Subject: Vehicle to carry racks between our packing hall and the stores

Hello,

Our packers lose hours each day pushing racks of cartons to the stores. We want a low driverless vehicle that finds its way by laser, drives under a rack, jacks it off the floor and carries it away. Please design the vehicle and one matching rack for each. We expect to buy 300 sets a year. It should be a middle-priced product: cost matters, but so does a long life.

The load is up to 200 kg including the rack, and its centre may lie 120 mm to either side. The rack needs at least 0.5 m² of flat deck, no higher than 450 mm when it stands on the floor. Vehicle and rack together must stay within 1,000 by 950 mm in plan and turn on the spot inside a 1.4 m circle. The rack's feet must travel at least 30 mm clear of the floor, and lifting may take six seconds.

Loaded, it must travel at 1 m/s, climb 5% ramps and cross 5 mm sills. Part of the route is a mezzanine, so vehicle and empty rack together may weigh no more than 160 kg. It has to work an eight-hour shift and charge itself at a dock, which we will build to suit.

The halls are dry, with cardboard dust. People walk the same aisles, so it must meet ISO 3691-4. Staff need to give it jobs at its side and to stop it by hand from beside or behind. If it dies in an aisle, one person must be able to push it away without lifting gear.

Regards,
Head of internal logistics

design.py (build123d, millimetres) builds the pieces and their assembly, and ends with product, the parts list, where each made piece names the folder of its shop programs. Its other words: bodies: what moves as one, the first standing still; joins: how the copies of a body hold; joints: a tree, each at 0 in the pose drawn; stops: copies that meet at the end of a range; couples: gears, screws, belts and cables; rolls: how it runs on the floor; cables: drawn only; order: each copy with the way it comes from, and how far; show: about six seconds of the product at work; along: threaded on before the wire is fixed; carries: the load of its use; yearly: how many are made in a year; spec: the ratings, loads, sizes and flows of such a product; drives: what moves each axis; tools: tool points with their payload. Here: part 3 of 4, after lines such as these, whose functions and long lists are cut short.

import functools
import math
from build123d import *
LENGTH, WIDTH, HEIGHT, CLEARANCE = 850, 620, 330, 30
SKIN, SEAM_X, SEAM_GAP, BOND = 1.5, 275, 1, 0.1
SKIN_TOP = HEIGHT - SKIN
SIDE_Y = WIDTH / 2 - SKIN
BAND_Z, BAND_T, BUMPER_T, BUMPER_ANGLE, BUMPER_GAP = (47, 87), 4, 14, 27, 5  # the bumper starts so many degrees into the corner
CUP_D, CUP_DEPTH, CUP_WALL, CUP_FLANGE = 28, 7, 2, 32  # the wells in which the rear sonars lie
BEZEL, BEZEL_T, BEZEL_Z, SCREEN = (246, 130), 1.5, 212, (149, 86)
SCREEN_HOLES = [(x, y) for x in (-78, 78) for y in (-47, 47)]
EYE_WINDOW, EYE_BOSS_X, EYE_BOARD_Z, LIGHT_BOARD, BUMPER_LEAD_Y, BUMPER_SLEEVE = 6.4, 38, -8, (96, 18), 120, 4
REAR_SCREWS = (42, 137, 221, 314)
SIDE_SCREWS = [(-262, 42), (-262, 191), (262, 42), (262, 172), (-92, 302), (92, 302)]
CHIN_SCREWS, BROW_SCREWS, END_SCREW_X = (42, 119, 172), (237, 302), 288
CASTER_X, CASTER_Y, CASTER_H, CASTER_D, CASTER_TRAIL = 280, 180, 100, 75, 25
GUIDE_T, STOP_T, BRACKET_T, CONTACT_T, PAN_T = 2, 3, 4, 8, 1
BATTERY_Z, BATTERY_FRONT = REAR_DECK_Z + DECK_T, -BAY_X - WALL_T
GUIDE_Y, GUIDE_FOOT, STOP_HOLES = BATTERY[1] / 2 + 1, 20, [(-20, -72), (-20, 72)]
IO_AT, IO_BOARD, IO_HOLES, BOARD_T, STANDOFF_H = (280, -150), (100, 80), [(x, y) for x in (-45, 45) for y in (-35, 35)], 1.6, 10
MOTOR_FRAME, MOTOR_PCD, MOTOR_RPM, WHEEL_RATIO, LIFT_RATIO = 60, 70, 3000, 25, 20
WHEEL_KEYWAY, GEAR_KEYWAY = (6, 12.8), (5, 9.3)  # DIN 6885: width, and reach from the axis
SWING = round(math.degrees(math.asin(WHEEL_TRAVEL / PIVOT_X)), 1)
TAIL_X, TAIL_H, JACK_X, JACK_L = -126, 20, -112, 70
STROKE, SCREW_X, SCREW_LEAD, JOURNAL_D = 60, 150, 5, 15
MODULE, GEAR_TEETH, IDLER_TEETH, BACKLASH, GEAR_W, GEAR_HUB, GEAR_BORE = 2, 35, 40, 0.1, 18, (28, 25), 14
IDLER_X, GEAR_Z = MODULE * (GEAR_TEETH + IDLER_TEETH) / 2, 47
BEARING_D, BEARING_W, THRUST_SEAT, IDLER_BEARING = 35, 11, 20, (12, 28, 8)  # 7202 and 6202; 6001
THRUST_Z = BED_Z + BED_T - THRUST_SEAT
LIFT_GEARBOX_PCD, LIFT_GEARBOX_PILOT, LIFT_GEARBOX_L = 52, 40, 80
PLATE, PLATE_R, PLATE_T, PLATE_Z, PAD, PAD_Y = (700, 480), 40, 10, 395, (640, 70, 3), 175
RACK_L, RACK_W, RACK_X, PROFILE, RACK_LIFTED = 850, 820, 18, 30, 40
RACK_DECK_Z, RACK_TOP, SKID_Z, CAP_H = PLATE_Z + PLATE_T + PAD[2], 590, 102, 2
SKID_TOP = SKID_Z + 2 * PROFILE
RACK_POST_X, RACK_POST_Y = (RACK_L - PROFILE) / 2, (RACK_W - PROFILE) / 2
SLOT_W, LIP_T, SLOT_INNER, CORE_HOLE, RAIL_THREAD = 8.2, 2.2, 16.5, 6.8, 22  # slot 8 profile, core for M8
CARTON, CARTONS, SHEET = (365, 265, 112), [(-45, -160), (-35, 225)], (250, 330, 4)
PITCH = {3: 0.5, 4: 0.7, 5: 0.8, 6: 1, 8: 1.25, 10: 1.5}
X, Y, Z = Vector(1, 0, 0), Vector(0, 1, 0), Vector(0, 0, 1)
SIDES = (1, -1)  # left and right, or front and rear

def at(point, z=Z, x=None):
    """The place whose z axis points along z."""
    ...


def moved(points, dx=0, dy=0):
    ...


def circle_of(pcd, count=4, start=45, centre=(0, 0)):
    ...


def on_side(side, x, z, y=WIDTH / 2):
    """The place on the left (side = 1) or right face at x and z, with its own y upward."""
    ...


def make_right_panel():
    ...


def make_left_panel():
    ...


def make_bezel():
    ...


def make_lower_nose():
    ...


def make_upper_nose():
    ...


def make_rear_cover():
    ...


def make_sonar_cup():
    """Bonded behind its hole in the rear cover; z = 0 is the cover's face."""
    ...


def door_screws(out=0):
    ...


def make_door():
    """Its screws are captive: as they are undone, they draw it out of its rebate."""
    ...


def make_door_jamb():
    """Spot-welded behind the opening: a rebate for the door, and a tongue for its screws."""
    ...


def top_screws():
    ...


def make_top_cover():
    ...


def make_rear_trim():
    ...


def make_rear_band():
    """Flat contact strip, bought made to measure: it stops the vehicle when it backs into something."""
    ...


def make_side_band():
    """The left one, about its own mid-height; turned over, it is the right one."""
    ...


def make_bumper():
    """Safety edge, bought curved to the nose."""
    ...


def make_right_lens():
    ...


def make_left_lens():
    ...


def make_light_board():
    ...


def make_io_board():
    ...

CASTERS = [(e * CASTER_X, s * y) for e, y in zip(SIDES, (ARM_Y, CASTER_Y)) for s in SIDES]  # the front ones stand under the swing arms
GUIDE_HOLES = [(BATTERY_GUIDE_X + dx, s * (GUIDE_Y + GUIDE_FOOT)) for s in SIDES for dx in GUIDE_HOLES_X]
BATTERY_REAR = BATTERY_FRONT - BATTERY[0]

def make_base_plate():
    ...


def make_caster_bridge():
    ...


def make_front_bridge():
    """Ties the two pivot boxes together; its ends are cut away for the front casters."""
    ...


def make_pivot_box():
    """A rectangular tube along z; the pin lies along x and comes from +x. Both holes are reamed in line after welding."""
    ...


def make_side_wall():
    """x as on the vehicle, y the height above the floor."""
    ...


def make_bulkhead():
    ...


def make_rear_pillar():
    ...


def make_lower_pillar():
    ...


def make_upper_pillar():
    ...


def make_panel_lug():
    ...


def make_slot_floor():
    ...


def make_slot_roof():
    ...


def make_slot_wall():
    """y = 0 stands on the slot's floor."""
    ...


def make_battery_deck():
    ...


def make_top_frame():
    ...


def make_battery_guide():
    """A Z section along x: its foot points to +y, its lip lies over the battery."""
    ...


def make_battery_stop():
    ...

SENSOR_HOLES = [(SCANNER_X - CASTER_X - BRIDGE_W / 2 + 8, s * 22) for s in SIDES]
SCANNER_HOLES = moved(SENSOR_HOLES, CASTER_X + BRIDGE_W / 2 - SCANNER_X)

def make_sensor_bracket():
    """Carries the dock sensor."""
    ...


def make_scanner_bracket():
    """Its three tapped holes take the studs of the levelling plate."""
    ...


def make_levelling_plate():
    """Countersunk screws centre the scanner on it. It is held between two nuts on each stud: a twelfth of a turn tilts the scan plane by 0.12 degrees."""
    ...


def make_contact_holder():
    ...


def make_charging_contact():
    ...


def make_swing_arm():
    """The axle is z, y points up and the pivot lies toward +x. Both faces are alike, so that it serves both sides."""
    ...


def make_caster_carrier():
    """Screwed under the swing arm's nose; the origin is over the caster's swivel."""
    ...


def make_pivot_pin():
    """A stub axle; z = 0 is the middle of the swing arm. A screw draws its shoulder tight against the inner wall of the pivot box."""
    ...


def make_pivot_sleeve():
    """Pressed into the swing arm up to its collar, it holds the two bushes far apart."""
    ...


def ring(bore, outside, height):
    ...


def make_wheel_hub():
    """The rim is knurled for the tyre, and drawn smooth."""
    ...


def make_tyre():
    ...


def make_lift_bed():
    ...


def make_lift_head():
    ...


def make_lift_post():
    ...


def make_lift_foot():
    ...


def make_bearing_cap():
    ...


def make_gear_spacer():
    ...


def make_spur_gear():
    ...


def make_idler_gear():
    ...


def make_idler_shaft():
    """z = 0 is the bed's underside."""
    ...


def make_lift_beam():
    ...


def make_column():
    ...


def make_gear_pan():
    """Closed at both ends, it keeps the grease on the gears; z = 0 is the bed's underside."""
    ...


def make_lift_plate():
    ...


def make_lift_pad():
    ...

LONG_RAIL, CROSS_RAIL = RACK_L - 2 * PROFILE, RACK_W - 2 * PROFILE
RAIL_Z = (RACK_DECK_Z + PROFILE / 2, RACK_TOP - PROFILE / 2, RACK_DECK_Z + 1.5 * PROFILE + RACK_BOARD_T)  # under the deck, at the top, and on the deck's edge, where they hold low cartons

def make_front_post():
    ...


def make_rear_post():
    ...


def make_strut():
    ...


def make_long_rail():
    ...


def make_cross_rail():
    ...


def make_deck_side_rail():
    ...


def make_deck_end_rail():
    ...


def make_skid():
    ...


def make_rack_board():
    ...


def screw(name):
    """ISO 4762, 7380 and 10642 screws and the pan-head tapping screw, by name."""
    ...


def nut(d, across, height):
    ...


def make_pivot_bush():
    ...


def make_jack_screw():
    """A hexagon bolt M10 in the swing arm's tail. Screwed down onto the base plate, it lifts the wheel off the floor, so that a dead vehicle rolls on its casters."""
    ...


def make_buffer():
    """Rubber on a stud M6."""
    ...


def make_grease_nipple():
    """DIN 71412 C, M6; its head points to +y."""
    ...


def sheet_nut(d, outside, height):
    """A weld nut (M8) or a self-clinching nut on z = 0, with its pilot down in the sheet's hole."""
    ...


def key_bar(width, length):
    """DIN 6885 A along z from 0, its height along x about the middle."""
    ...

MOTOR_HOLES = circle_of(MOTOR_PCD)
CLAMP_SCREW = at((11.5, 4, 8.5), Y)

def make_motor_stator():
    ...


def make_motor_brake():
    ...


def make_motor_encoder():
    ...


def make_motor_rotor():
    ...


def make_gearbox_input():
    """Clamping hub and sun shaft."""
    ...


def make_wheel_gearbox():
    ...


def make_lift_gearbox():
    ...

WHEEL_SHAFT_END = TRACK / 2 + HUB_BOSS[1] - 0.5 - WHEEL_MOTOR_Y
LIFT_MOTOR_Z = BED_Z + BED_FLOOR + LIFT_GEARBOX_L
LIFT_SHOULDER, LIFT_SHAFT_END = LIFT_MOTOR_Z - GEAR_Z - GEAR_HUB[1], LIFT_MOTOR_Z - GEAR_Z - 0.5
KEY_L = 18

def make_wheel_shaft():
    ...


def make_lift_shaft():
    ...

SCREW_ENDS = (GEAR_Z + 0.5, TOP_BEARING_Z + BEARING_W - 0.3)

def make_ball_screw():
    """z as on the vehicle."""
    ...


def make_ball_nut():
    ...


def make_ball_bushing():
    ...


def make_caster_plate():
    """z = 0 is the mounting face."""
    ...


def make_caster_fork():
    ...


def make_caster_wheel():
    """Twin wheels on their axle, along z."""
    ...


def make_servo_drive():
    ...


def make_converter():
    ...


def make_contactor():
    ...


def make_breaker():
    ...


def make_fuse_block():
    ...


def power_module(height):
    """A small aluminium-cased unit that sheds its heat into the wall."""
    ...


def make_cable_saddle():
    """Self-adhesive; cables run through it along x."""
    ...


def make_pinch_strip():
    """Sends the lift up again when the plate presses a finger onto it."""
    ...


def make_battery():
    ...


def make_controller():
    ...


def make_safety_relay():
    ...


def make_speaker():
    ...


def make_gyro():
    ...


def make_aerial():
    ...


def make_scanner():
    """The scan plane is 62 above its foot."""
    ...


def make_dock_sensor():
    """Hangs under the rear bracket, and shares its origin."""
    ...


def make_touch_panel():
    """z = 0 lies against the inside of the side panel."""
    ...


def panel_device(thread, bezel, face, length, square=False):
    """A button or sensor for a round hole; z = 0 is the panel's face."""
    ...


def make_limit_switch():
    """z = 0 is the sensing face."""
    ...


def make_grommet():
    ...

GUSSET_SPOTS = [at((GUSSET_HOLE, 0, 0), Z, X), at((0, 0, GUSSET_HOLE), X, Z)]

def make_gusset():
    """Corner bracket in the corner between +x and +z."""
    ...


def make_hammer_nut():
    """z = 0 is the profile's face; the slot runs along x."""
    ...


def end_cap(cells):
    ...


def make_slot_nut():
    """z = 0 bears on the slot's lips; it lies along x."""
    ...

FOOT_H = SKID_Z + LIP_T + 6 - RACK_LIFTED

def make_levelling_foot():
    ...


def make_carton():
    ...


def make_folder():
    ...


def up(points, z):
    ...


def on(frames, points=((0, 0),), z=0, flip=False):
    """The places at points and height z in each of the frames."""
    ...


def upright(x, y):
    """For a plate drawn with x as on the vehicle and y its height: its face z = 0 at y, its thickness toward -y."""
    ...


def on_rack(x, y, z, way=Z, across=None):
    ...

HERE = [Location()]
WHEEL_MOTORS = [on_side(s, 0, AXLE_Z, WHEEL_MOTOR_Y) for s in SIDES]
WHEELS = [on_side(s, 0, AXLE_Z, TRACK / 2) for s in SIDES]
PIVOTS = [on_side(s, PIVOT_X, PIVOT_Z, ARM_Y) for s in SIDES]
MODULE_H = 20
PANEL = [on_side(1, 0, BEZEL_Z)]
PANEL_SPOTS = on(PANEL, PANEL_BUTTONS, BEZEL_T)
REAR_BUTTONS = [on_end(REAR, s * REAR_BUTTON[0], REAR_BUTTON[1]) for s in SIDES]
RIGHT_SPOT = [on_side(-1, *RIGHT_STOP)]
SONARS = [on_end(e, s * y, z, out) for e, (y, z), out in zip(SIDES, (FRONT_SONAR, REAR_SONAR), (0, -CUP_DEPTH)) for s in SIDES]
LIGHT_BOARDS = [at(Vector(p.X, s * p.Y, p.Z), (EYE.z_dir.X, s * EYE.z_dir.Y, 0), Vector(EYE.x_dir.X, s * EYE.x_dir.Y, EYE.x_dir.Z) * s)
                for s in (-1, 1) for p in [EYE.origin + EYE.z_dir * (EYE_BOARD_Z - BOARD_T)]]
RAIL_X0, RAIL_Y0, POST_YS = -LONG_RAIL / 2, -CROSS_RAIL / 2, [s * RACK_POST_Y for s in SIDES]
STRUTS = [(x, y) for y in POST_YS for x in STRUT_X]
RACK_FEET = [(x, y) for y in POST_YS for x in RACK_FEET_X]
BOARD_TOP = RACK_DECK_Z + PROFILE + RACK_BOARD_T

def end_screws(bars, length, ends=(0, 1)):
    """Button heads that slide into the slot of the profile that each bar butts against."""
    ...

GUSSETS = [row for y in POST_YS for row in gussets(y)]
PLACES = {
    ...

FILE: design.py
    "Battery screw": up(GUIDE_HOLES, BATTERY_Z + GUIDE_T) + up(moved(STOP_HOLES, BATTERY_REAR), BATTERY_Z + STOP_T),
    "Right panel": [upright(0, -SIDE_Y)],
    "Left panel": [upright(0, WIDTH / 2)],
    "Side band": [at((0, 0, sum(BAND_Z) / 2), Z * s, X) for s in SIDES],
    "Bezel": PANEL,
    "Touch panel": on(PANEL, z=-SKIN),
    "Screen screw": on(PANEL, SCREEN_HOLES, BEZEL_T),
    "Panel stop button": PANEL_SPOTS[:1] + RIGHT_SPOT, "Reset button": PANEL_SPOTS[1:2], "Key switch": PANEL_SPOTS[2:],
    "Start button": REAR_BUTTONS[:1], "Rear stop button": REAR_BUTTONS[1:],
    "Button nut": on(PANEL_SPOTS, z=-SKIN - BEZEL_T, flip=True) + on(REAR_BUTTONS, z=-SKIN - 1.18, flip=True) + on(RIGHT_SPOT, z=-SKIN, flip=True),
    "Front sonar": SONARS[:2], "Rear sonar": SONARS[2:],
    "Sonar cup": on(SONARS[2:], z=CUP_DEPTH),
    "Sonar nut": on(SONARS[:2], z=-SKIN - 0.08, flip=True) + on(SONARS[2:], z=-CUP_WALL, flip=True),
    "Lower nose": HERE, "Bumper": HERE, "Upper nose": HERE, "Left lens": HERE, "Right lens": HERE,
    "Light board": LIGHT_BOARDS,
    "Lens screw": on(LIGHT_BOARDS, [(s * EYE_BOSS_X, 0) for s in SIDES], flip=True),
    "Rear cover": HERE, "Door jamb": HERE, "Door": HERE, "Rear band": HERE, "Rear trim": HERE,
    "Door screw": door_screws(),
    "Door retainer": on(door_screws(-SKIN - 0.1), flip=True),
    "Cover screw": [on_side(s, x, z) for s in SIDES for x, z in SIDE_SCREWS + [(-END_SCREW_X, z) for z in REAR_SCREWS] + [(END_SCREW_X, z) for z in CHIN_SCREWS + BROW_SCREWS]],
    "Top cover": [Pos(0, 0, SKIN_TOP)],
    "Pinch strip": [Pos(0, 0, HEIGHT + BOND)],
    "Top screw": up(top_screws(), HEIGHT),
    "Skid": [on_rack(-RACK_L / 2, y, SKID_Z + PROFILE, X, Y) for y in POST_YS],
    "Strut": [on_rack(x, y, SKID_TOP) for x, y in STRUTS],
    "Front post": [on_rack(RACK_POST_X, y, SKID_TOP) for y in POST_YS],
    "Rear post": [on_rack(-RACK_POST_X, y, RACK_DECK_Z) for y in POST_YS],
    "Deck side rail": [on_rack(RAIL_X0, y, RAIL_Z[0], X, Y) for y in POST_YS],
    "Long rail": [on_rack(RAIL_X0, y, RAIL_Z[1], X, Y) for y in POST_YS] + [on_rack(RAIL_X0, s * PAD_Y, RAIL_Z[0], X, Y) for s in SIDES] + [on_rack(RAIL_X0, y, RAIL_Z[2], X, Y) for y in POST_YS],
    "Deck end rail": [on_rack(e * RACK_POST_X, RAIL_Y0, RAIL_Z[0], Y, X) for e in SIDES],
    "Cross rail": [on_rack(e * RACK_POST_X, RAIL_Y0, z, Y, X) for z in RAIL_Z[1:] for e in SIDES],
    "Gusset": GUSSETS,
    "Hammer nut": [g * p for g in GUSSETS for p in GUSSET_SPOTS],
    "Gusset screw": [g * p * Pos(0, 0, 4) for g in GUSSETS for p in GUSSET_SPOTS],
    "Post cap": [on_rack(e * RACK_POST_X, y, RACK_TOP) for e in SIDES for y in POST_YS] + [on_rack(-RACK_POST_X, y, RACK_DECK_Z, -Z) for y in POST_YS],
    "Skid cap": [on_rack(e * RACK_L / 2, y, SKID_Z + PROFILE, X * e, Y) for y in POST_YS for e in SIDES],
    "Slot nut": [on_rack(x, y, SKID_Z + LIP_T) for x, y in RACK_FEET],
    "Levelling foot": [on_rack(x, y, RACK_LIFTED) for x, y in RACK_FEET],
    "Foot nut": [on_rack(x, y, SKID_Z, -Z) for x, y in RACK_FEET],
    "Rack board": [on_rack(0, 0, RACK_DECK_Z + PROFILE)],
    "Carton": [on_rack(x, y, BOARD_TOP) for x, y in CARTONS],
    "Folder": [on_rack(CARTONS[0][0] + 30, 30, BOARD_TOP + CARTON[2])],
}
for bearing in ("Thrust bearing", "Idler bearing", "Top bearing"):
    PLACES[f"{bearing} outer"] = PLACES[f"{bearing} inner"]
RACK_BARS = {"Strut": (RACK_DECK_Z - SKID_TOP, (0, 1)), "Front post": (0, (0,)), "Deck side rail": (LONG_RAIL, (0, 1)), "Long rail": (LONG_RAIL, (0, 1)),
             "Deck end rail": (CROSS_RAIL, (0, 1)), "Cross rail": (CROSS_RAIL, (0, 1))}
RACK_SCREWS = [(f"{name}-{k + 1}", place) for name, bar in RACK_BARS.items() for k, copy in enumerate(PLACES[name]) for place in end_screws([copy], *bar)]
PLACES["Rack screw"] = [place for _, place in RACK_SCREWS]

# Machine screws are of class 8.8 or better
FASTENERS = {
    "Caster screw": "ISO4762 M8x16", "Shaft screw": "ISO4762 M8x16", "Base screw": "ISO7380 M8x20", "Motor screw": "ISO4762 M5x16", "Wheel gearbox screw": "ISO4762 M6x25",
    "Bed screw": "ISO4762 M8x35", "Head screw": "ISO4762 M8x25", "Lift gearbox screw": "ISO4762 M5x16", "Cap screw": "ISO4762 M5x16", "Nut screw": "ISO4762 M6x25",
    "Column screw": "ISO4762 M8x30", "End screw": "ISO7380 M6x12", "Pan screw": "ISO7380 M4x8", "Bushing screw": "ISO4762 M5x16", "Plate screw": "ISO7380 M8x25",
    "Unit screw": "ISO4762 M4x8", "Board screw": "ISO4762 M3x6", "Sensor screw": "ISO4762 M4x10", "Bracket screw": "ISO4762 M4x8", "Terminal screw": "ISO4762 M5x6", "Contact screw": "ISO4762 M4x16",
    "Holder screw": "ISO4762 M5x20", "Battery screw": "ISO4762 M5x8", "Screen screw": "ISO7380 M3x8", "Lens screw": "TAPPING 2.9x9.5", "Door screw": "ISO7380 M8x10",
    "Cover screw": "ISO7380 M4x6", "Top screw": "ISO7380 M4x6", "Rack screw": "ISO7380 M8x20", "Gusset screw": "ISO7380 M5x10", "Clamp screw": "ISO4762 M4x12",
    "Pivot screw": "ISO7380 M10x20", "Carrier screw": "ISO4762 M8x30", "Levelling stud": "ISO4762 M4x25", "Scanner screw": "ISO10642 M4x10",
}


def copies(name, shape=None):
    piece = screw(FASTENERS[name]) if shape is None else shape
    return [place * piece for place in PLACES[name]]


if __name__ == "__main__":
    assembly = Compound(children=[
        *copies("Base plate", make_base_plate()),  # Base plate
        *copies("Front bridge", make_front_bridge()),  # Front bridge
        *copies("Caster bridge", make_caster_bridge()),  # Caster bridge
        *copies("Pivot box", make_pivot_box()),  # Pivot box
        *copies("Weld nut", sheet_nut(8, 14, 6.5)),  # Weld nut
        *copies("Side wall", make_side_wall()),  # Side wall
        *copies("Bulkhead", make_bulkhead()),  # Bulkhead
        *copies("Rear pillar", make_rear_pillar()),  # Rear pillar
        *copies("Lower pillar", make_lower_pillar()),  # Lower pillar
        *copies("Upper pillar", make_upper_pillar()),  # Upper pillar
        *copies("Panel lug", make_panel_lug()),  # Panel lug
        *copies("Battery deck", make_battery_deck()),  # Battery deck
        *copies("Slot floor", make_slot_floor()),  # Slot floor
        *copies("Slot roof", make_slot_roof()),  # Slot roof
        *copies("Slot wall", make_slot_wall()),  # Slot wall
        *copies("Top frame", make_top_frame()),  # Top frame
        *copies("Clinch nut", sheet_nut(4, 7.9, 2)),  # Clinch nut
        *copies("Battery nut", sheet_nut(5, 8.7, 2)),  # Battery nut
        *copies("Standoff", ring(3, 4.2, STANDOFF_H)),  # Standoff
        *copies("Caster plate", make_caster_plate()),  # Caster plate
        *copies("Caster fork", make_caster_fork()),  # Caster fork
        *copies("Caster wheel", make_caster_wheel()),  # Caster wheel
        *copies("Caster screw"),  # Caster screw
        *copies("Swing arm", make_swing_arm()),  # Swing arm
        *copies("Pivot bush", make_pivot_bush()),  # Pivot bush
        *copies("Pivot sleeve", make_pivot_sleeve()),  # Pivot sleeve
        *copies("Pivot pin", make_pivot_pin()),  # Pivot pin
        *copies("Pivot washer", ring(11, 34, 3)),  # Pivot washer
        *copies("Pivot screw"),  # Pivot screw
        *copies("Caster carrier", make_caster_carrier()),  # Caster carrier
        *copies("Carrier screw"),  # Carrier screw
        *copies("Large washer", ring(9, 28, 3)),  # Large washer
        *copies("Shaft screw"),  # Shaft screw
        *copies("Base screw"),  # Base screw
        *copies("Motor", make_motor_stator()),  # Motor
        *copies("Motor brake", make_motor_brake()),  # Motor brake
        *copies("Motor encoder", make_motor_encoder()),  # Motor encoder
        *copies("Motor rotor", make_motor_rotor()),  # Motor rotor
        *copies("Motor screw"),  # Motor screw
        *copies("Clamp screw"),  # Clamp screw
        *copies("Wheel gearbox", make_wheel_gearbox()),  # Wheel gearbox
        *copies("Wheel gearbox input", make_gearbox_input()),  # Wheel gearbox input
        *copies("Wheel gearbox output", make_wheel_shaft()),  # Wheel gearbox output
        *copies("Wheel gearbox screw"),  # Wheel gearbox screw
        *copies("Wheel key", key_bar(WHEEL_KEYWAY[0], KEY_L)),  # Wheel key
        *copies("Wheel hub", make_wheel_hub()),  # Wheel hub
        *copies("Tyre", make_tyre()),  # Tyre
        *copies("Droop buffer", make_buffer()),  # Droop buffer
        *copies("Bump buffer", make_buffer()),  # Bump buffer
        *copies("Jack screw", make_jack_screw()),  # Jack screw
        *copies("Jack nut", nut(10, 16, 8.4)),  # Jack nut
        *copies("Lift bed", make_lift_bed()),  # Lift bed
        *copies("Lift foot", make_lift_foot()),  # Lift foot
        *copies("Bed screw"),  # Bed screw
        *copies("Lift post", make_lift_post()),  # Lift post
        *copies("Grease nipple", make_grease_nipple()),  # Grease nipple
        *copies("Lift head", make_lift_head()),  # Lift head
        *copies("Head screw"),  # Head screw
        *copies("Lift gearbox", make_lift_gearbox()),  # Lift gearbox
        *copies("Lift gearbox input", make_gearbox_input()),  # Lift gearbox input
        *copies("Lift gearbox output", make_lift_shaft()),  # Lift gearbox output
        *copies("Lift gearbox screw"),  # Lift gearbox screw
        *copies("Thrust bearing inner", ring(JOURNAL_D, 21.4, BEARING_W)),  # Thrust bearing inner
        *copies("Bearing cap", make_bearing_cap()),  # Bearing cap
        *copies("Cap screw"),  # Cap screw
        *copies("Ball screw", make_ball_screw()),  # Ball screw
        *copies("Ball nut", make_ball_nut()),  # Ball nut
        *copies("Lift beam", make_lift_beam()),  # Lift beam
        *copies("Nut screw"),  # Nut screw
        *copies("Column", make_column()),  # Column
        *copies("Column screw"),  # Column screw
        *copies("Gear spacer", make_gear_spacer()),  # Gear spacer
        *copies("Spur gear", make_spur_gear()),  # Spur gear
        *copies("Gear key", key_bar(GEAR_KEYWAY[0], KEY_L)),  # Gear key
        *copies("Idler shaft", make_idler_shaft()),  # Idler shaft
        *copies("Idler gear", make_idler_gear()),  # Idler gear
        *copies("Idler bearing inner", ring(IDLER_BEARING[0], 17.1, IDLER_BEARING[2])),  # Idler bearing inner
        *copies("Top bearing inner", ring(JOURNAL_D, 21.4, BEARING_W)),  # Top bearing inner
        *copies("End washer", ring(6.4, 17, 3)),  # End washer
        *copies("End screw"),  # End screw
        *copies("Gear pan", make_gear_pan()),  # Gear pan
        *copies("Pan screw"),  # Pan screw
        *copies("Ball bushing", make_ball_bushing()),  # Ball bushing
        *copies("Bushing screw"),  # Bushing screw
        *copies("Lift plate", make_lift_plate()),  # Lift plate
        *copies("Lift pad", make_lift_pad()),  # Lift pad
        *copies("Plate washer", ring(8.4, 16, 1.6)),  # Plate washer
        *copies("Plate screw"),  # Plate screw
        *copies("Limit switch", make_limit_switch()),  # Limit switch
        *copies("Limit switch nut", nut(12, 18, 6)),  # Limit switch nut
        *copies("Grommet", make_grommet()),  # Grommet
        *copies("Servo drive", make_servo_drive()),  # Servo drive
        *copies("Converter", make_converter()),  # Converter
        *copies("Main breaker", make_breaker()),  # Main breaker
        *copies("Contactor", make_contactor()),  # Contactor
        *copies("Fuse block", make_fuse_block()),  # Fuse block
        *copies("Precharge unit", power_module(MODULE_H)),  # Precharge unit
        *copies("Wake-up diode", power_module(MODULE_H)),  # Wake-up diode
        *copies("Shunt regulator", power_module(MODULE_H)),  # Shunt regulator
        *copies("Cable saddle", make_cable_saddle()),  # Cable saddle
        *copies("Controller", make_controller()),  # Controller
        *copies("Safety relay", make_safety_relay()),  # Safety relay
        *copies("Speaker", make_speaker()),  # Speaker
        *copies("Gyro", make_gyro()),  # Gyro
        *copies("Unit screw"),  # Unit screw
        *copies("Aerial", make_aerial()),  # Aerial
        *copies("Aerial nut", nut(6, 10, 3)),  # Aerial nut
        *copies("IO board", make_io_board()),  # IO board
        *copies("Board screw"),  # Board screw
        *copies("Sensor bracket", make_sensor_bracket()),  # Sensor bracket
        *copies("Scanner bracket", make_scanner_bracket()),  # Scanner bracket
        *copies("Levelling plate", make_levelling_plate()),  # Levelling plate
        *copies("Levelling stud"),  # Levelling stud
        *copies("Levelling nut", nut(4, 7, 3.2)),  # Levelling nut
        *copies("Scanner", make_scanner()),  # Scanner
        *copies("Scanner screw"),  # Scanner screw
        *copies("Dock sensor", make_dock_sensor()),  # Dock sensor
        *copies("Sensor screw"),  # Sensor screw
        *copies("Bracket screw"),  # Bracket screw
        *copies("Contact holder", make_contact_holder()),  # Contact holder
        *copies("Charging contact", make_charging_contact()),  # Charging contact
        *copies("Contact screw"),  # Contact screw
        *copies("Terminal screw"),  # Terminal screw
        *copies("Holder screw"),  # Holder screw
        *copies("Battery", make_battery()),  # Battery
        *copies("Battery guide", make_battery_guide()),  # Battery guide
        *copies("Battery stop", make_battery_stop()),  # Battery stop
        *copies("Battery screw"),  # Battery screw
        *copies("Right panel", make_right_panel()),  # Right panel
        *copies("Left panel", make_left_panel()),  # Left panel
        *copies("Side band", make_side_band()),  # Side band
        *copies("Bezel", make_bezel()),  # Bezel
        *copies("Touch panel", make_touch_panel()),  # Touch panel
        *copies("Screen screw"),  # Screen screw
        *copies("Panel stop button", panel_device(22, 26, (22, 9), 34)),  # Panel stop button
        *copies("Reset button", panel_device(22, 26, (17, 3.5), 34)),  # Reset button
        *copies("Key switch", panel_device(22, 26, (19, 5), 34)),  # Key switch
        *copies("Start button", panel_device(22, 29, (19, 4), 34, True)),  # Start button
        *copies("Rear stop button", panel_device(22, 29, (21, 8), 34, True)),  # Rear stop button
        *copies("Button nut", ring(22, 27, 4)),  # Button nut
        *copies("Front sonar", panel_device(18, 21, (16, 3), 26)),  # Front sonar
        *copies("Rear sonar", panel_device(18, 23, (18, 3), 26)),  # Rear sonar
        *copies("Sonar cup", make_sonar_cup()),  # Sonar cup
        *copies("Sonar nut", ring(18, 24, 4)),  # Sonar nut
        *copies("Lower nose", make_lower_nose()),  # Lower nose
        *copies("Bumper", make_bumper()),  # Bumper
        *copies("Upper nose", make_upper_nose()),  # Upper nose
        *copies("Left lens", make_left_lens()),  # Left lens
        *copies("Right lens", make_right_lens()),  # Right lens
        *copies("Light board", make_light_board()),  # Light board
        *copies("Lens screw"),  # Lens screw
        *copies("Rear cover", make_rear_cover()),  # Rear cover
        *copies("Door jamb", make_door_jamb()),  # Door jamb
        *copies("Door", make_door()),  # Door
        *copies("Rear band", make_rear_band()),  # Rear band
        *copies("Rear trim", make_rear_trim()),  # Rear trim
        *copies("Door screw"),  # Door screw
        *copies("Door retainer", ring(8, 10.2, 0.8)),  # Door retainer
        *copies("Cover screw"),  # Cover screw
        *copies("Top cover", make_top_cover()),  # Top cover
        *copies("Pinch strip", make_pinch_strip()),  # Pinch strip
        *copies("Top screw"),  # Top screw
        *copies("Skid", make_skid()),  # Skid
        *copies("Strut", make_strut()),  # Strut
        *copies("Front post", make_front_post()),  # Front post
        *copies("Rear post", make_rear_post()),  # Rear post
        *copies("Deck side rail", make_deck_side_rail()),  # Deck side rail
        *copies("Long rail", make_long_rail()),  # Long rail
        *copies("Deck end rail", make_deck_end_rail()),  # Deck end rail
        *copies("Cross rail", make_cross_rail()),  # Cross rail
        *copies("Gusset", make_gusset()),  # Gusset
        *copies("Hammer nut", make_hammer_nut()),  # Hammer nut
        *copies("Gusset screw"),  # Gusset screw
        *copies("Post cap", end_cap(1)),  # Post cap
        *copies("Skid cap", end_cap(2)),  # Skid cap
        *copies("Slot nut", make_slot_nut()),  # Slot nut
        *copies("Levelling foot", make_levelling_foot()),  # Levelling foot
        *copies("Foot nut", nut(8, 13, 6.8)),  # Foot nut
        *copies("Rack board", make_rack_board()),  # Rack board
        *copies("Carton", make_carton()),  # Carton
        *copies("Folder", make_folder()),  # Folder
        *copies("Thrust bearing outer", ring(21.5, BEARING_D, BEARING_W)),  # Thrust bearing outer
        *copies("Idler bearing outer", ring(17.2, *IDLER_BEARING[1:])),  # Idler bearing outer
        *copies("Top bearing outer", ring(21.5, BEARING_D, BEARING_W)),  # Top bearing outer
        *copies("Rack screw"),  # Rack screw
    ])


# ================================================================ the product
def named(name, *numbers):
    return [f"{name}-{n}" for n in numbers or range(1, len(PLACES[name]) + 1)]


def every(*names):
    return [copy for name in names for copy in named(name)]


def share(name, k, parts=2, count=None):
    """The k-th of equal shares of a piece's first count copies."""
    size = (count or len(PLACES[name])) // parts
    return named(name)[k * size:(k + 1) * size]


def place_of(copy):
    name, _, number = copy.rpartition("-")
    return PLACES[name][int(number) - 1]


def xyz(v):
    return [round(c, 4) + 0.0 for c in Vector(v)]


def made(name, material, finish, **more):
    return {name: {"folder": name.lower().replace(" ", "_"), "material": material, "finish": finish, **more}}


def bought(name, what, finish=None, grams=None, **more):
    return {name: {"bought": what, **({"finish": finish} if finish else {}), **({"grams": grams} if grams else {}), **more}}


def threads(d, z0, z1, points=((0, 0),), male=False, pitch=None):
    return [{"male": male, "d": d, "pitch": pitch or PITCH[d], "from": [x, y, z0], "to": [x, y, z1]} for x, y in points]

S235, DC01, ALU, TURNED, RUBBER = "mild steel S235", "steel DC01", "aluminium 6061-T6", "free-cutting steel 11SMnPb30", "rubber EPDM"
YELLOW, BLACK, PLASTIC = "#e2b000 paint", "#17181b paint", "black plastic"
MOTOR = "brushless servo motor 48 V 200 W 3000 rpm 0.64 N m, 60 frame, with 24 V power-off brake and 2500-line encoder"
WHEEL_GEARBOX = f"planetary gearbox {WHEEL_RATIO}:1, wheel type, 45 N m, sealed output bearings"
LIFT_GEARBOX = f"planetary gearbox {LIFT_RATIO}:1, 60 round flange, 40 N m"
BALL_SCREW = "ball screw SFU2005 with flanged nut and wipers, machined ends"
CASTER = "twin-wheel swivel castor 75 mm, 150 kg, polyurethane, sealed bearings"
THRUST = "angular-contact ball bearing 7202 B 2RS"
WELDED = ["Base plate", "Front bridge", "Caster bridge", "Pivot box", "Side wall", "Bulkhead", "Rear pillar", "Lower pillar", "Upper pillar", "Panel lug", "Battery deck", "Slot floor", "Slot roof", "Slot wall", "Top frame"]
PROFILES = ["Skid", "Rear post", *RACK_BARS]
CLAMP_THREAD = [{"male": False, "d": 4, "pitch": PITCH[4], "from": xyz((CLAMP_SCREW * Pos(0, 0, -4.75)).position), "to": xyz((CLAMP_SCREW * Pos(0, 0, -15)).position)}]
BUTTON_THREAD, SONAR_THREAD = threads(22, 0, -16, male=True, pitch=1), threads(18, 0, -16, male=True, pitch=1)

PIECES = {}
for entry in [
    *[made(name, S235, BLACK) for name in WELDED],
    *[made(name, DC01, YELLOW) for name in ("Right panel", "Left panel", "Lower nose", "Rear cover", "Door jamb", "Door")],
    *[made(name, DC01, BLACK) for name in ("Upper nose", "Top cover", "Bezel")],
    *[made(name, S235, "zinc steel") for name in ("Battery guide", "Battery stop", "Sensor bracket", "Scanner bracket", "Levelling plate", "Caster carrier", "Lift beam")],
    *[made(name, RUBBER, "black rubber") for name in ("Side band", "Lift pad")],
    *[made(name, ALU, "aluminium") for name in ("Swing arm", "Wheel hub", "Lift bed", "Lift head", "Bearing cap")],
    *[made(name, TURNED, "blackened steel") for name in ("Pivot sleeve", "Lift foot", "Gear spacer")],
    *[made(name, "steel C45", "blackened steel") for name in ("Pivot pin", "Idler shaft")],
    *[made(name, "case-hardening steel 16MnCr5", "steel") for name in ("Spur gear", "Idler gear")],
    *[made(name, "resin", "#2050ff plastic") for name in ("Left lens", "Right lens")],
    *[made(name, "FR4", "green plastic") for name in ("IO board", "Light board")],
    *[made(name, "aluminium 6063-T6", "aluminium") for name in PROFILES],
    made("Rack board", "plywood", "#2f6b45 paint"),
    made("Gear pan", "galvanised steel DX51D", "zinc steel"),
    made("Rear trim", "aluminium 5052-H32", "aluminium"),
    made("Lift plate", "aluminium 5052-H32", BLACK),
    made("Sonar cup", "resin", "#e2b000 plastic"),
    made("Tyre", "TPU", "#5a2a1e plastic"),
    *[made(name, "hardened shaft steel", "steel") for name in ("Column", "Lift post")],
    made("Contact holder", "acetal (POM)", PLASTIC),
    made("Charging contact", "copper", "copper"),
    *[bought(name, what, "blackened steel" if name in ("Door screw", "Screen screw", "Top screw") else None) for name, what in FASTENERS.items()],
    bought("Weld nut", "weld nut DIN 929 M8", "steel", 5, material="mild steel S235", threads=threads(8, -0.9, 6.5)),
    bought("Clinch nut", "CLINCH M4"), bought("Battery nut", "CLINCH M5"), bought("Aerial nut", "ISO4035 M6"),
    bought("Standoff", f"STANDOFF M3x{STANDOFF_H}"),
    bought("Large washer", "washer DIN 440 M8", "zinc steel", 13), bought("End washer", "washer DIN 7349 M6", "zinc steel", 4.6),
    bought("Wheel key", f"parallel key DIN 6885 A 6x6x{KEY_L}", "steel", 5), bought("Gear key", f"parallel key DIN 6885 A 5x5x{KEY_L}", "steel", 3),
    bought("Jack screw", f"ISO4017 M10x{JACK_L}"), bought("Jack nut", "ISO4032 M10"), bought("Levelling nut", "ISO4032 M4"), bought("Limit switch nut", "ISO4035 M12x1"),
    bought("Pivot washer", "washer DIN 440 M10", "zinc steel", 19), bought("Plate washer", "ISO7089 M8"), bought("Door retainer", "retaining washer for M8", "white plastic", 0.1, material="PA6"),
    bought("Pivot bush", "flanged wrapped bush ISO 3547, 25 x 28 x 16.5, bronze with PTFE lining", "bronze", 19, material="phosphor bronze"),
    bought("Grease nipple", "grease nipple DIN 71412 C M6", "zinc steel", 8, threads=threads(6, 0, -5.5, male=True)),
    *[bought(name, "rubber buffer 20 x 10 with stud M6", "black rubber", 9, material="rubber NR", threads=threads(6, 0, -6, male=True)) for name in ("Droop buffer", "Bump buffer")],
    bought("Caster plate", CASTER, "zinc steel", 300), bought("Caster fork", CASTER, "zinc steel", 450), bought("Caster wheel", CASTER, "#3a3a3c plastic", 400),
    bought("Motor", MOTOR, BLACK, 680), bought("Motor brake", MOTOR, "dark grey paint", 400), bought("Motor encoder", MOTOR, PLASTIC, 90), bought("Motor rotor", MOTOR, "steel", 330),
    bought("Wheel gearbox", WHEEL_GEARBOX, "blackened steel", 1350, threads=threads(5, 0, 11, MOTOR_HOLES)),
    bought("Wheel gearbox input", WHEEL_GEARBOX, "steel", 100, threads=CLAMP_THREAD),
    bought("Wheel gearbox output", WHEEL_GEARBOX, "steel", 430, threads=threads(8, WHEEL_SHAFT_END, WHEEL_SHAFT_END - 20)),
    bought("Lift gearbox", LIFT_GEARBOX, "blackened steel", 720, threads=threads(5, 0, 11, MOTOR_HOLES) + threads(5, LIFT_GEARBOX_L, LIFT_GEARBOX_L - 10, circle_of(LIFT_GEARBOX_PCD))),
    bought("Lift gearbox input", LIFT_GEARBOX, "steel", 100, threads=CLAMP_THREAD),
    bought("Lift gearbox output", LIFT_GEARBOX, "steel", 370, threads=threads(6, LIFT_SHAFT_END, LIFT_SHAFT_END - 15)),
    bought("Ball screw", BALL_SCREW, "steel", 540, threads=threads(6, SCREW_ENDS[0], SCREW_ENDS[0] + 15) + threads(6, SCREW_ENDS[1], SCREW_ENDS[1] - 15)),
    bought("Ball nut", BALL_SCREW, "steel", 330),
    bought("Thrust bearing inner", THRUST, "steel", 16), bought("Thrust bearing outer", THRUST, "steel", 30),
    bought("Top bearing inner", "BEARING 6202"), bought("Top bearing outer", "BEARING 6202"), bought("Idler bearing inner", "BEARING 6001"), bought("Idler bearing outer", "BEARING 6001"),
    bought("Ball bushing", "flanged linear ball bushing LMF20LUU", "steel", 260),
    bought("Limit switch", "inductive proximity sensor M12, 4 mm, 24 V PNP", "chrome", 25, threads=threads(12, 0, 42, male=True, pitch=1)),
    bought("Grommet", "rubber grommet 28 x 22", "black rubber", 4, material=RUBBER),
    bought("Battery", "lithium iron phosphate battery pack 48 V 20 Ah, 40 A, with protection board, on-off input and thermistor", "#24528c paint", 11000),
    bought("Main breaker", "DC circuit breaker and main switch 80 V 40 A, two poles", "light grey plastic", 200),
    bought("Contactor", "sealed DC contactor 80 V 50 A, 24 V coil with suppressor, mirror contact", PLASTIC, 190),
    bought("Fuse block", "fuse block 58 V with minus bus and five blade fuses: 3 x 15 A, 5 A, 20 A", PLASTIC, 150),
    bought("Precharge unit", "precharge unit 80 V: resistor 47 ohm 50 W and relay with 24 V coil", "aluminium", 90),
    bought("Wake-up diode", "diode module 200 V 25 A, insulated base", "aluminium", 60),
    bought("Shunt regulator", "shunt regulator 57 V with braking resistor 5 ohm, 650 W for 1 s", "aluminium", 110),
    bought("Cable saddle", "self-adhesive cable saddle with tie", "white plastic", 3, material="PA6"),
    bought("Servo drive", "servo drive 48 V, 10 A rated, 25 A peak, CANopen, with 24 V logic supply, quick-stop input and two-channel safe torque off", "dark grey paint", 380),
    bought("Converter", "DC converter 48 V to 24 V 150 W, with current limit", "aluminium", 400),
    bought("Controller", "navigation controller 24 V 20 W with CAN, Ethernet, RS-485 and wireless LAN", "aluminium", 1200),
    bought("Safety relay", "programmable two-channel safety relay 24 V 3 W, PL d, with inputs for stop buttons, 8k2 strips, scanner and reset, and timed safe outputs of 2 A", "yellow plastic", 320),
    bought("Speaker", "loudspeaker 50 mm 8 ohm 2 W", PLASTIC, 50), bought("Gyro", "gyro module 24 V 0.5 W, RS-485", "#b03020 paint", 30),
    bought("Aerial", "stub aerial 2.4 and 5 GHz", PLASTIC, 8, threads=threads(6, 0, 8, male=True)),
    bought("Scanner", "laser scanner 270 degrees, 25 m, 24 V 4 W, Ethernet and field outputs", PLASTIC, 250, threads=threads(4, 0, 9, SCANNER_HOLES)),
    bought("Dock sensor", "infrared docking sensor 24 V 1 W", "#3a1410 plastic", 70, threads=threads(4, -4, -13, SENSOR_HOLES)),
    bought("Touch panel", "touch panel 7 inch, 24 V 6 W", "#16305e plastic", 450, threads=threads(3, 0, -7, SCREEN_HOLES)),
    bought("Panel stop button", "emergency stop button 22 mm, latching, two break contacts, 24 V 3 A", "red plastic", 35, threads=BUTTON_THREAD),
    bought("Rear stop button", "emergency stop button 22 mm with square bezel, latching, two break contacts, 24 V 3 A", "#a01818 plastic", 35, threads=BUTTON_THREAD),
    bought("Start button", "push button 22 mm with square bezel, 24 V 3 A", "#35353a plastic", 30, threads=BUTTON_THREAD),
    bought("Reset button", "push button 22 mm, 24 V 3 A", "steel", 30, threads=BUTTON_THREAD),
    bought("Key switch", "key switch 22 mm, three positions (off, run, brake release), 24 V 3 A", "steel", 40, threads=BUTTON_THREAD),
    bought("Button nut", "ring nut M22x1", "steel", 5, threads=threads(22, 0, 4, pitch=1)),
    bought("Front sonar", "ultrasonic sensor M18, 24 V 0.5 W", "#5a3018 plastic", 20, threads=SONAR_THREAD),
    bought("Rear sonar", "ultrasonic sensor M18, 24 V 0.5 W", "white plastic", 20, threads=SONAR_THREAD),
    bought("Sonar nut", "ring nut M18x1", "steel", 4, threads=threads(18, 0, 4, pitch=1)),
    bought("Bumper", "rubber safety edge 40 x 14 with 8k2 contact strip, self-adhesive", "black rubber", 380, material=RUBBER),
    bought("Rear band", "flat contact strip 40 x 4 with 8k2 end resistor, self-adhesive, made to measure", "black rubber", 170, material=RUBBER),
    bought("Pinch strip", "flat contact strip 15 x 2.5 with 8k2 end resistor, self-adhesive, made up as a frame", "black rubber", 100, material=RUBBER),
    bought("Gusset", "die-cast corner bracket 35 x 35 x 28", "aluminium", 25),
    bought("Hammer nut", "hammer nut slot 8, M5", "zinc steel", 3, threads=threads(5, -0.3, -LIP_T - 2.5)),
    bought("Post cap", "end cap 30 x 30", PLASTIC, 3, material="PA6"), bought("Skid cap", "end cap 30 x 60", PLASTIC, 6, material="PA6"),
    bought("Slot nut", "slot nut 8, M8", "zinc steel", 9, threads=threads(8, 0, 6)),
    bought("Levelling foot", "levelling foot 32 mm, stud M8 of class 8.8", "dark grey paint", 45, threads=threads(8, 20, FOOT_H, male=True)),
    bought("Foot nut", "ISO4032 M8"),
    bought("Carton", "carton with lid 365 x 265 x 112", "#3f9420 paint", 400, prop=True, material="card"),
    bought("Folder", "document folder", "#f0e010 plastic", 80, prop=True, material="PP"),
]:
    PIECES.update(entry)

SIDE_NAMES, END_NAMES = ("left", "right"), ("front", "rear")
CASTER_NAMES = [f"{e} {s} caster" for e in END_NAMES for s in SIDE_NAMES]
MOTOR_PARTS, RACK_PIECES = ("Motor", "Motor brake", "Motor encoder"), [*PROFILES, "Rack screw", "Gusset", "Hammer nut", "Gusset screw", "Post cap", "Skid cap", "Slot nut", "Levelling foot", "Foot nut", "Rack board", "Carton", "Folder"]


def nth(n, *names):
    return [f"{name}-{n}" for name in names]


def hinge(name, parent, body, point, axis, **more):
    return {"name": name, "type": "hinge", "on": parent, "moves": body, "at": xyz(point), "axis": xyz(axis), **more}


def pairs(how, *lists):
    """Joins the lists' copies one by one; a single copy is joined to them all."""
    count = max(map(len, lists))
    return [[*(names[k * len(names) // count] for names in lists), how] for k in range(count)]


BODIES = {"frame": [], "platform": every("Lift plate", "Lift pad", "Plate washer", "Plate screw", "Column", "Column screw", "Lift beam", "Ball nut", "Nut screw") + share("Ball bushing", 1) + share("Bushing screw", 1),
          "rack": every(*RACK_PIECES),
          "lift pinion": nth(1, "Lift gearbox output", "Spur gear", "Gear key", "End washer", "End screw"), "lift rotor": ["Motor rotor-3", "Lift gearbox input-1", "Clamp screw-3"]}
# The lift's range is the controller's; hard stops lie 2 below it (nuts on caps) and 7 above (beams on bushings).
# The rack only rests on the pads
JOINTS = [{"name": "lift", "type": "slide", "on": "frame", "moves": "platform", "at": [0, 0, PLATE_Z], "axis": [0, 0, 1], "range": [-STROKE, 0]},
          {"name": "rack", "type": "slide", "on": "platform", "moves": "rack", "at": [0, 0, RACK_DECK_Z], "axis": [0, 0, 1], "range": [0, STROKE - RACK_LIFTED], "loose": True},
          hinge("lift pinion", "frame", "lift pinion", (0, 0, GEAR_Z), Z), hinge("lift rotor", "frame", "lift rotor", (0, 0, LIFT_MOTOR_Z), Z)]
COUPLES, DRIVES, STOPS = [], [], []
for k, (s, side, end) in enumerate(zip(SIDES, SIDE_NAMES, END_NAMES)):
    n = k + 1
    BODIES[f"{side} arm"] = (nth(n, "Swing arm", "Pivot sleeve", "Jack screw", "Jack nut", "Caster carrier", "Caster plate", "Wheel gearbox", *MOTOR_PARTS) + share("Pivot bush", k) + share("Carrier screw", k)
                             + share("Caster screw", k, 4) + share("Wheel gearbox screw", k) + share("Motor screw", k, 3))
    BODIES[f"{side} wheel"] = nth(n, "Wheel gearbox output", "Wheel key", "Wheel hub", "Tyre", "Large washer", "Shaft screw")
    BODIES[f"{side} rotor"] = nth(n, "Motor rotor", "Wheel gearbox input", "Clamp screw")
    BODIES[f"{end} screw"] = nth(n, "Ball screw", "Gear spacer", "Top bearing inner") + nth(n + 1, "Spur gear", "Gear key", "End washer", "End screw") + nth(n + 5, "End washer", "End screw") + share("Thrust bearing inner", k)
    BODIES[f"{end} idler"] = nth(n, "Idler gear") + share("Idler bearing outer", k)
    JOINTS += [hinge(f"{side} suspension", "frame", f"{side} arm", PIVOTS[k].position, Y, range=[-SWING, SWING], holds_by="load"),
               hinge(f"{side} wheel", f"{side} arm", f"{side} wheel", WHEELS[k].position, Y), hinge(f"{side} rotor", f"{side} arm", f"{side} rotor", WHEEL_MOTORS[k].position, Y),
               hinge(f"{end} screw", "frame", f"{end} screw", (s * SCREW_X, 0, THRUST_Z), Z), hinge(f"{end} idler", "frame", f"{end} idler", (s * IDLER_X, 0, GEAR_Z), Z)]
    COUPLES += [{"follows": f"{side} rotor", "drive": f"{side} wheel", "ratio": WHEEL_RATIO, "between": nth(n, "Wheel gearbox input", "Wheel gearbox output"), "unit": True},
                {"follows": f"{end} screw", "drive": "lift", "ratio": -360 / SCREW_LEAD, "between": nth(n, "Ball screw", "Ball nut"), "unit": True},
                {"follows": f"{end} idler", "drive": f"{end} screw", "ratio": -GEAR_TEETH / IDLER_TEETH, "between": [f"Idler gear-{n}", f"Spur gear-{n + 1}"]}]
    DRIVES.append({"joint": f"{side} wheel", "by": nth(n, "Motor", "Motor rotor"), "rated": 14, "peak": 42, "speed": MOTOR_RPM * 6 / WHEEL_RATIO, "brake": True})
    STOPS += [{"joint": f"{side} suspension", "at": SWING, "between": nth(n, "Swing arm", "Bump buffer")}, {"joint": f"{side} suspension", "at": -SWING, "between": nth(n, "Swing arm", "Droop buffer")}]
COUPLES += [{"follows": "lift pinion", "drive": "front idler", "ratio": -IDLER_TEETH / GEAR_TEETH, "between": ["Spur gear-1", "Idler gear-1"]},
            {"follows": "lift rotor", "drive": "lift pinion", "ratio": LIFT_RATIO, "between": ["Lift gearbox input-1", "Lift gearbox output-1"], "unit": True}]
# The motor's rated torque would give 12 kN at the platform. Its drive is set to half of that, and to all of it as a peak.
DRIVES.append({"joint": "lift", "by": ["Motor-3", "Motor rotor-3"], "rated": 6000, "peak": 12000, "speed": MOTOR_RPM / 60 / LIFT_RATIO * SCREW_LEAD, "brake": True})
for n, (name, (x, y)) in enumerate(zip(CASTER_NAMES, CASTERS), 1):
    BODIES[f"{name} fork"], BODIES[f"{name} wheel"] = nth(n, "Caster fork"), nth(n, "Caster wheel")
    JOINTS += [hinge(f"{name} swivel", f"{SIDE_NAMES[y < 0]} arm" if x > 0 else "frame", f"{name} fork", (x, y, CASTER_H - 10), Z), hinge(f"{name} wheel", f"{name} fork", f"{name} wheel", (x - CASTER_TRAIL, y, CASTER_D / 2), Y)]

CLINCHED = {"Side wall-1": named("Clinch nut")[:4] + named("Clinch nut")[8:12], "Side wall-2": named("Clinch nut")[4:8] + named("Clinch nut")[12:14],
            "Bulkhead-2": named("Clinch nut")[14:22], "Slot roof-1": named("Clinch nut")[22:], "Battery deck-1": named("Battery nut")}
JOINS = [
    # MIG fillets, stitched
    *pairs("weld", every("Front bridge", "Caster bridge", "Pivot box", "Side wall", "Rear pillar", "Lower pillar"), named("Base plate")),
    *pairs("weld", named("Pivot box"), named("Front bridge")), *pairs("weld", named("Pivot box"), named("Side wall")),
    *pairs("weld", named("Bulkhead"), every("Front bridge", "Caster bridge")),
    *[[a, b, "weld"] for a in every("Bulkhead", "Front bridge", "Caster bridge") for b in named("Side wall")],
    *pairs("weld", ["Bulkhead-2", *named("Rear pillar")], named("Battery deck")),
    *pairs("weld", ["Bulkhead-1", *every("Lower pillar", "Slot wall")], named("Slot floor")),
    *pairs("weld", ["Bulkhead-1", *named("Upper pillar")], named("Slot roof")),
    *pairs("weld", every("Side wall", "Bulkhead", "Rear pillar", "Upper pillar", "Panel lug"), named("Top frame")),
    # projection and spot welds
    *pairs("weld", named("Weld nut")[:8], named("Caster bridge")), *pairs("weld", named("Weld nut", 9, 10) + named("Rear cover"), named("Door jamb")),
    *pairs("press", named("Standoff"), named("Slot roof")),
    *[[nut, sheet, "press"] for sheet, nuts in CLINCHED.items() for nut in nuts],
    *pairs("press", named("Pivot bush"), named("Pivot sleeve")), *pairs("press", named("Pivot sleeve"), named("Swing arm")),
    *pairs("press", named("Door retainer"), named("Door screw")),
    *pairs("overmould", named("Tyre"), named("Wheel hub")),
    *pairs("clamp", every("Wheel gearbox input", "Lift gearbox input"), named("Motor rotor")),
    *pairs("press", named("Idler bearing outer"), named("Idler gear")),
    ["Grommet-1", "Side wall-2", "snap"], *pairs("glue", named("Cable saddle"), named("Side wall")),
    *pairs("glue", named("Lift pad"), named("Lift plate")), *pairs("glue", named("Side band"), every("Left panel", "Right panel")),
    *pairs("glue", every("Rear band", "Rear trim", "Sonar cup"), named("Rear cover")), *pairs("glue", every("Left lens", "Right lens"), named("Upper nose")), ["Bumper-1", "Lower nose-1", "glue"],
    ["Pinch strip-1", "Top cover-1", "glue"],
    *pairs("press", named("Post cap"), every("Front post", "Rear post", "Rear post")), *pairs("press", named("Skid cap"), named("Skid")),
    *pairs("rests", named("Rack board"), named("Long rail", 3, 4) + named("Deck side rail")), *pairs("rests", named("Carton"), named("Rack board")), *pairs("rests", named("Folder"), named("Carton")),
]


def put(names, way=Z, travel=60, **more):
    return {"put": [names] if isinstance(names, str) else list(names), "from": xyz(way), "travel": travel, **more}


def along_axes(names, travel=50, sign=1):
    """A step for each direction in which these copies' own z axes point."""
    ways = {}
    for copy in names:
        ways.setdefault(tuple(xyz(Plane(place_of(copy)).z_dir * sign)), []).append(copy)
    return [put(found, way, travel) for way, found in ways.items()]


def one_by_one(names, way=Z, travel=60):
    return [put(copy, way, travel) for copy in names]


def group(name, first, *steps):
    return {"group": name, "steps": [{"put": [first] if isinstance(first, str) else first}, *steps]}


def with_screws(bar):
    """A profile with its end screws started, as a group of its name."""
    return group(bar, bar, *along_axes([copy for copy, (owner, _) in zip(named("Rack screw"), RACK_SCREWS) if owner == bar], 30))


def drive_unit(k):
    n, out, name = k + 1, Y * SIDES[k], f"{SIDE_NAMES[k]} drive"
    return [
        group(f"wheel {n}", f"Wheel hub-{n}", {"put": [f"Tyre-{n}"], "in_place": "poured"}),  # the tyre is injection-moulded onto the hub
        group(name, f"Swing arm-{n}", put(f"Pivot sleeve-{n}", -out), *along_axes(share("Pivot bush", k), 20),
              put(nth(n, "Wheel gearbox", "Wheel gearbox input", "Wheel gearbox output"), -out, 100), put(share("Wheel gearbox screw", k), -out),
              put(nth(n, *MOTOR_PARTS, "Motor rotor"), -out), put(share("Motor screw", k, 3), -out, 130), put(f"Clamp screw-{n}", Z),
              put(f"Wheel key-{n}", X * -SIDES[k], 20), put(f"Jack nut-{n}", Z, 20), put(f"Jack screw-{n}", Z, JACK_L)),
        put(nth(n, "Droop buffer", "Bump buffer"), Z, 20), put(f"@{name}", out, 280), put(f"Pivot washer-{n + 2}", out, 80), put(f"Pivot screw-{n + 2}", out, 90),
        put(f"Caster carrier-{n}", X, 240), put(share("Carrier screw", k), -Z, 110),
        put(f"@wheel {n}", out, 100), put(f"Large washer-{n}", out), put(f"Shaft screw-{n}", out),
    ]


def lift_unit():
    steps = []
    for k in range(2):
        n = k + 1
        steps += [group(f"screw {n}", nth(n, "Ball screw", "Ball nut"), put(f"Lift beam-{n}", Z, 120), put(share("Nut screw", k), -Z, 180),
                        put(share("Ball bushing", 2 + k, 4), Z, 100), put(share("Bushing screw", 2 + k, 4), Z, 100), put(share("Column", k), Z), put(share("Column screw", k), -Z)),
                  group(f"idler {n}", f"Idler gear-{n}", *[put(nth(m, "Idler bearing inner", "Idler bearing outer"), -Z, 30) for m in (2 * n, 2 * n - 1)])]
    return [*steps, group(
        "lift", "Lift bed-1", put(named("Idler shaft"), -Z), put(named("End washer", 8, 9), Z), put(named("End screw", 8, 9), Z), put(named("Lift foot"), -Z), put(share("Bed screw", 0), Z),
        *[put(nth(m, "Thrust bearing inner", "Thrust bearing outer"), Z) for m in (1, 2, 3, 4)], put(every("Bearing cap", "Grease nipple"), Z), put(named("Cap screw"), Z),
        put(every("Lift gearbox", "Lift gearbox input", "Lift gearbox output"), Z), put(named("Lift gearbox screw"), -Z),
        put(nth(3, *MOTOR_PARTS, "Motor rotor"), Z), put(share("Motor screw", 2, 3), Z, 130), put("Clamp screw-3", -Y),
        put(named("Lift post"), Z), put(share("Bed screw", 1), -Z), put("@screw 1", Z, 280), put("@screw 2", Z, 280),
        put(named("Gear spacer"), -Z), put("Gear key-1", X, 15), put(named("Gear key", 2, 3), -X, 15), put(named("Spur gear"), -Z), put("@idler 1", -Z), put("@idler 2", -Z),
        put(named("End washer")[:5], -Z), put(named("End screw")[:5], -Z), put("Gear pan-1", -Z), put(named("Pan screw"), -Z),
        put("Lift head-1", Z, 120), put(named("Head screw"), Z), put(share("Ball bushing", 0), Z, 170), put(share("Bushing screw", 0), Z, 100),
        *[put(nth(n, "Top bearing inner", "Top bearing outer"), Z, 100) for n in (1, 2)], put(named("End washer", 6, 7), Z, 100), put(named("End screw", 6, 7), Z, 100)),
        put("@lift", Z, 320), put(named("Base screw"), -Z)]


def rack_unit():
    steps = [with_screws(bar) for name in RACK_BARS for bar in named(name)]
    for k in range(2):
        n = k + 1
        steps += [group(f"skid {n}", f"Skid-{n}", put(f"Slot nut-{2 * n - 1}", -X, 80), put(f"Slot nut-{2 * n}", X, 80)),
                  group(f"rack side {n}", f"@Deck side rail-{n}", put(f"@Strut-{2 * n - 1}", -X, 360), put(f"@Strut-{2 * n}", X, 320),
                        put(f"@Front post-{n}", -Z, 200), put(f"Rear post-{n}", Z, 60), put(f"@skid {n}", -X, 900))]
    steps += [group(f"foot {n}", f"Levelling foot-{n}", put(f"Foot nut-{n}", Z, 30)) for n in range(1, 5)]
    return [*steps, group("rack deck", "@Deck end rail-1", put("@Long rail-3", Y, 260), put("@Long rail-4", -Y, 260), put("@Deck end rail-2", Y, 620)),
            group("rack", "@rack deck", put("@rack side 1", -Z, 200), put("@rack side 2", -Z, 200), put("Rack board-1", Z, 200), *one_by_one(["@Long rail-5", "@Long rail-6", "@Cross rail-3", "@Cross rail-4"], Z, 180), *one_by_one(["@Long rail-1", "@Long rail-2", "@Cross rail-1", "@Cross rail-2"]),
                  *[put(copy, way, 10, turn={"at": xyz(place_of(copy).position), "axis": xyz(way), "angle": 90}) for copy in named("Hammer nut") for way in [Plane(place_of(copy)).z_dir]],
                  *[put(copy, Plane(place_of(copy)).x_dir + Plane(place_of(copy)).z_dir, 25) for copy in named("Gusset")],
                  *along_axes(every("Gusset screw", "Post cap", "Skid cap"), 30), *[put(f"@foot {n}", -Z, 30) for n in range(1, 5)], put(named("Carton"), Z, 160), put("Folder-1", Z)),
            put("@rack", Z, 450)]


ORDER = [
    group("bridge", "Caster bridge-1", put(named("Weld nut")[:8], Z, 20)),
    *[group(sheet, sheet, *along_axes(nuts, 20), *[put(named("Standoff"), -Z, 20)] * (sheet == "Slot roof-1")) for sheet, nuts in CLINCHED.items()],
    {"put": ["Base plate-1"]}, put("Front bridge-1", Z, 100), put("@bridge", Z, 100), put(named("Pivot box"), Z, 100), *one_by_one(["@Side wall-1", "@Side wall-2"], Z, 100),
    *[{"put": [wall], "path": [[e * 8, 0, 0], [0, 0, 250]]} for wall, e in zip(("Bulkhead-1", "@Bulkhead-2"), SIDES)],
    put("@Battery deck-1", -X), put("Slot floor-1", X, 80), put(named("Slot wall"), Z, 150), put("@Slot roof-1", X, 80),
    *[put(nth(n, "Rear pillar", "Lower pillar", "Upper pillar"), Y * s, 20) for n, s in zip((1, 2), SIDES)], put("Top frame-1", Z),
    *[put(named("Panel lug", n, n + 2), Y * s, 20) for n, s in zip((1, 2), SIDES)],
    *along_axes(named("Pivot pin"), 150), *along_axes(named("Pivot washer", 1, 2), 20), *along_axes(named("Pivot screw", 1, 2), 30),
    *along_axes(every("Precharge unit", "Wake-up diode", "Shunt regulator")), *along_axes(named("Unit screw")[8:14]),
    *lift_unit(), *drive_unit(0), *drive_unit(1),
    *[put(nth(n, "Caster plate", "Caster fork", "Caster wheel"), -Z, 100) for n in range(1, 5)], put(named("Caster screw"), -Z, 110),
    put("Grommet-1", -Y, 30), put(named("Limit switch"), -Y, 60), put(named("Limit switch nut"), -Y, 60),
    *along_axes(every("Servo drive", "Converter", "Main breaker", "Contactor", "Fuse block", "Cable saddle"), 60), put(every("Controller", "Safety relay", "Speaker", "Gyro", "IO board"), Z, 130),
    *[{"put": [copy], "path": [[0, 0, -9], [220, 0, 0]]} for copy in named("Aerial")], put(named("Aerial nut"), Z, 70),
    *along_axes(named("Unit screw")[:8] + named("Unit screw")[14:22]), put(named("Unit screw")[22:] + named("Board screw"), Z, 130),
    group("contacts", "Contact holder-1", put(named("Charging contact"), Z, 20), put(every("Contact screw", "Terminal screw"), Z, 30)), put("@contacts", -X), put(named("Holder screw"), Z, 30),
    group("scanner plate", "Levelling plate-1", put("Scanner-1", Z, 20), put(named("Scanner screw"), -Z, 20)),
    group("scanner", "Scanner bracket-1", put(named("Levelling stud"), -Z, 30), put(share("Levelling nut", 0), Z, 20), put("@scanner plate", Z, 20), put(share("Levelling nut", 1), Z, 20)), put("@scanner", X, 100),
    group("dock", "Sensor bracket-1", put("Dock sensor-1", -X), put(named("Sensor screw"), Z, 20)), put("@dock", -X, 80), *along_axes(named("Bracket screw"), 70),
    put(named("Battery guide"), -X, 200), put(named("Battery screw")[:4], Z, 200),
    group("lower nose", "Lower nose-1", *along_axes(named("Front sonar")), *along_axes(named("Sonar nut", 1, 2), 40), put("Bumper-1", X, 140)), put("@lower nose", X, 170),
    group("upper nose", "Upper nose-1", *[put(lens, Plane(board).z_dir, 40) for lens, board in zip(every("Left lens", "Right lens"), LIGHT_BOARDS)],
          *along_axes(named("Light board"), 30, -1), *along_axes(named("Lens screw"), 20)), put("@upper nose", X, 170),
    group("jamb", "Door jamb-1", *along_axes(named("Weld nut", 9, 10), 20)),
    group("rear cover", "Rear cover-1", put("@jamb", X, 160), put(every("Rear band", "Rear trim"), -X, 170), *along_axes(named("Sonar cup"), 20, -1), *along_axes(every("Rear sonar", "Start button", "Rear stop button")),
          *along_axes(named("Sonar nut", 3, 4) + named("Button nut", 4, 5), 40)), put("@rear cover", -X, 170),
    put("Battery-1", -X, 230), put("Battery stop-1", -X), put(named("Battery screw")[4:], Z, 30), *along_axes(named("Door retainer"), 20, -1), put("Door-1", -X), *along_axes(named("Door screw"), 30),
    group("left panel", "Left panel-1", put(["Bezel-1", "Side band-1"], Y, 30), put("Touch panel-1", -Y, 20), put(every("Screen screw", "Reset button", "Key switch") + named("Panel stop button", 1), Y), put(named("Button nut", 1, 2, 3), -Y)),
    put("@left panel", Y), group("right panel", "Right panel-1", put("Side band-2", -Y, 20), put("Panel stop button-2", -Y), put("Button nut-6", Y)), put("@right panel", -Y), *along_axes(named("Cover screw"), 20),
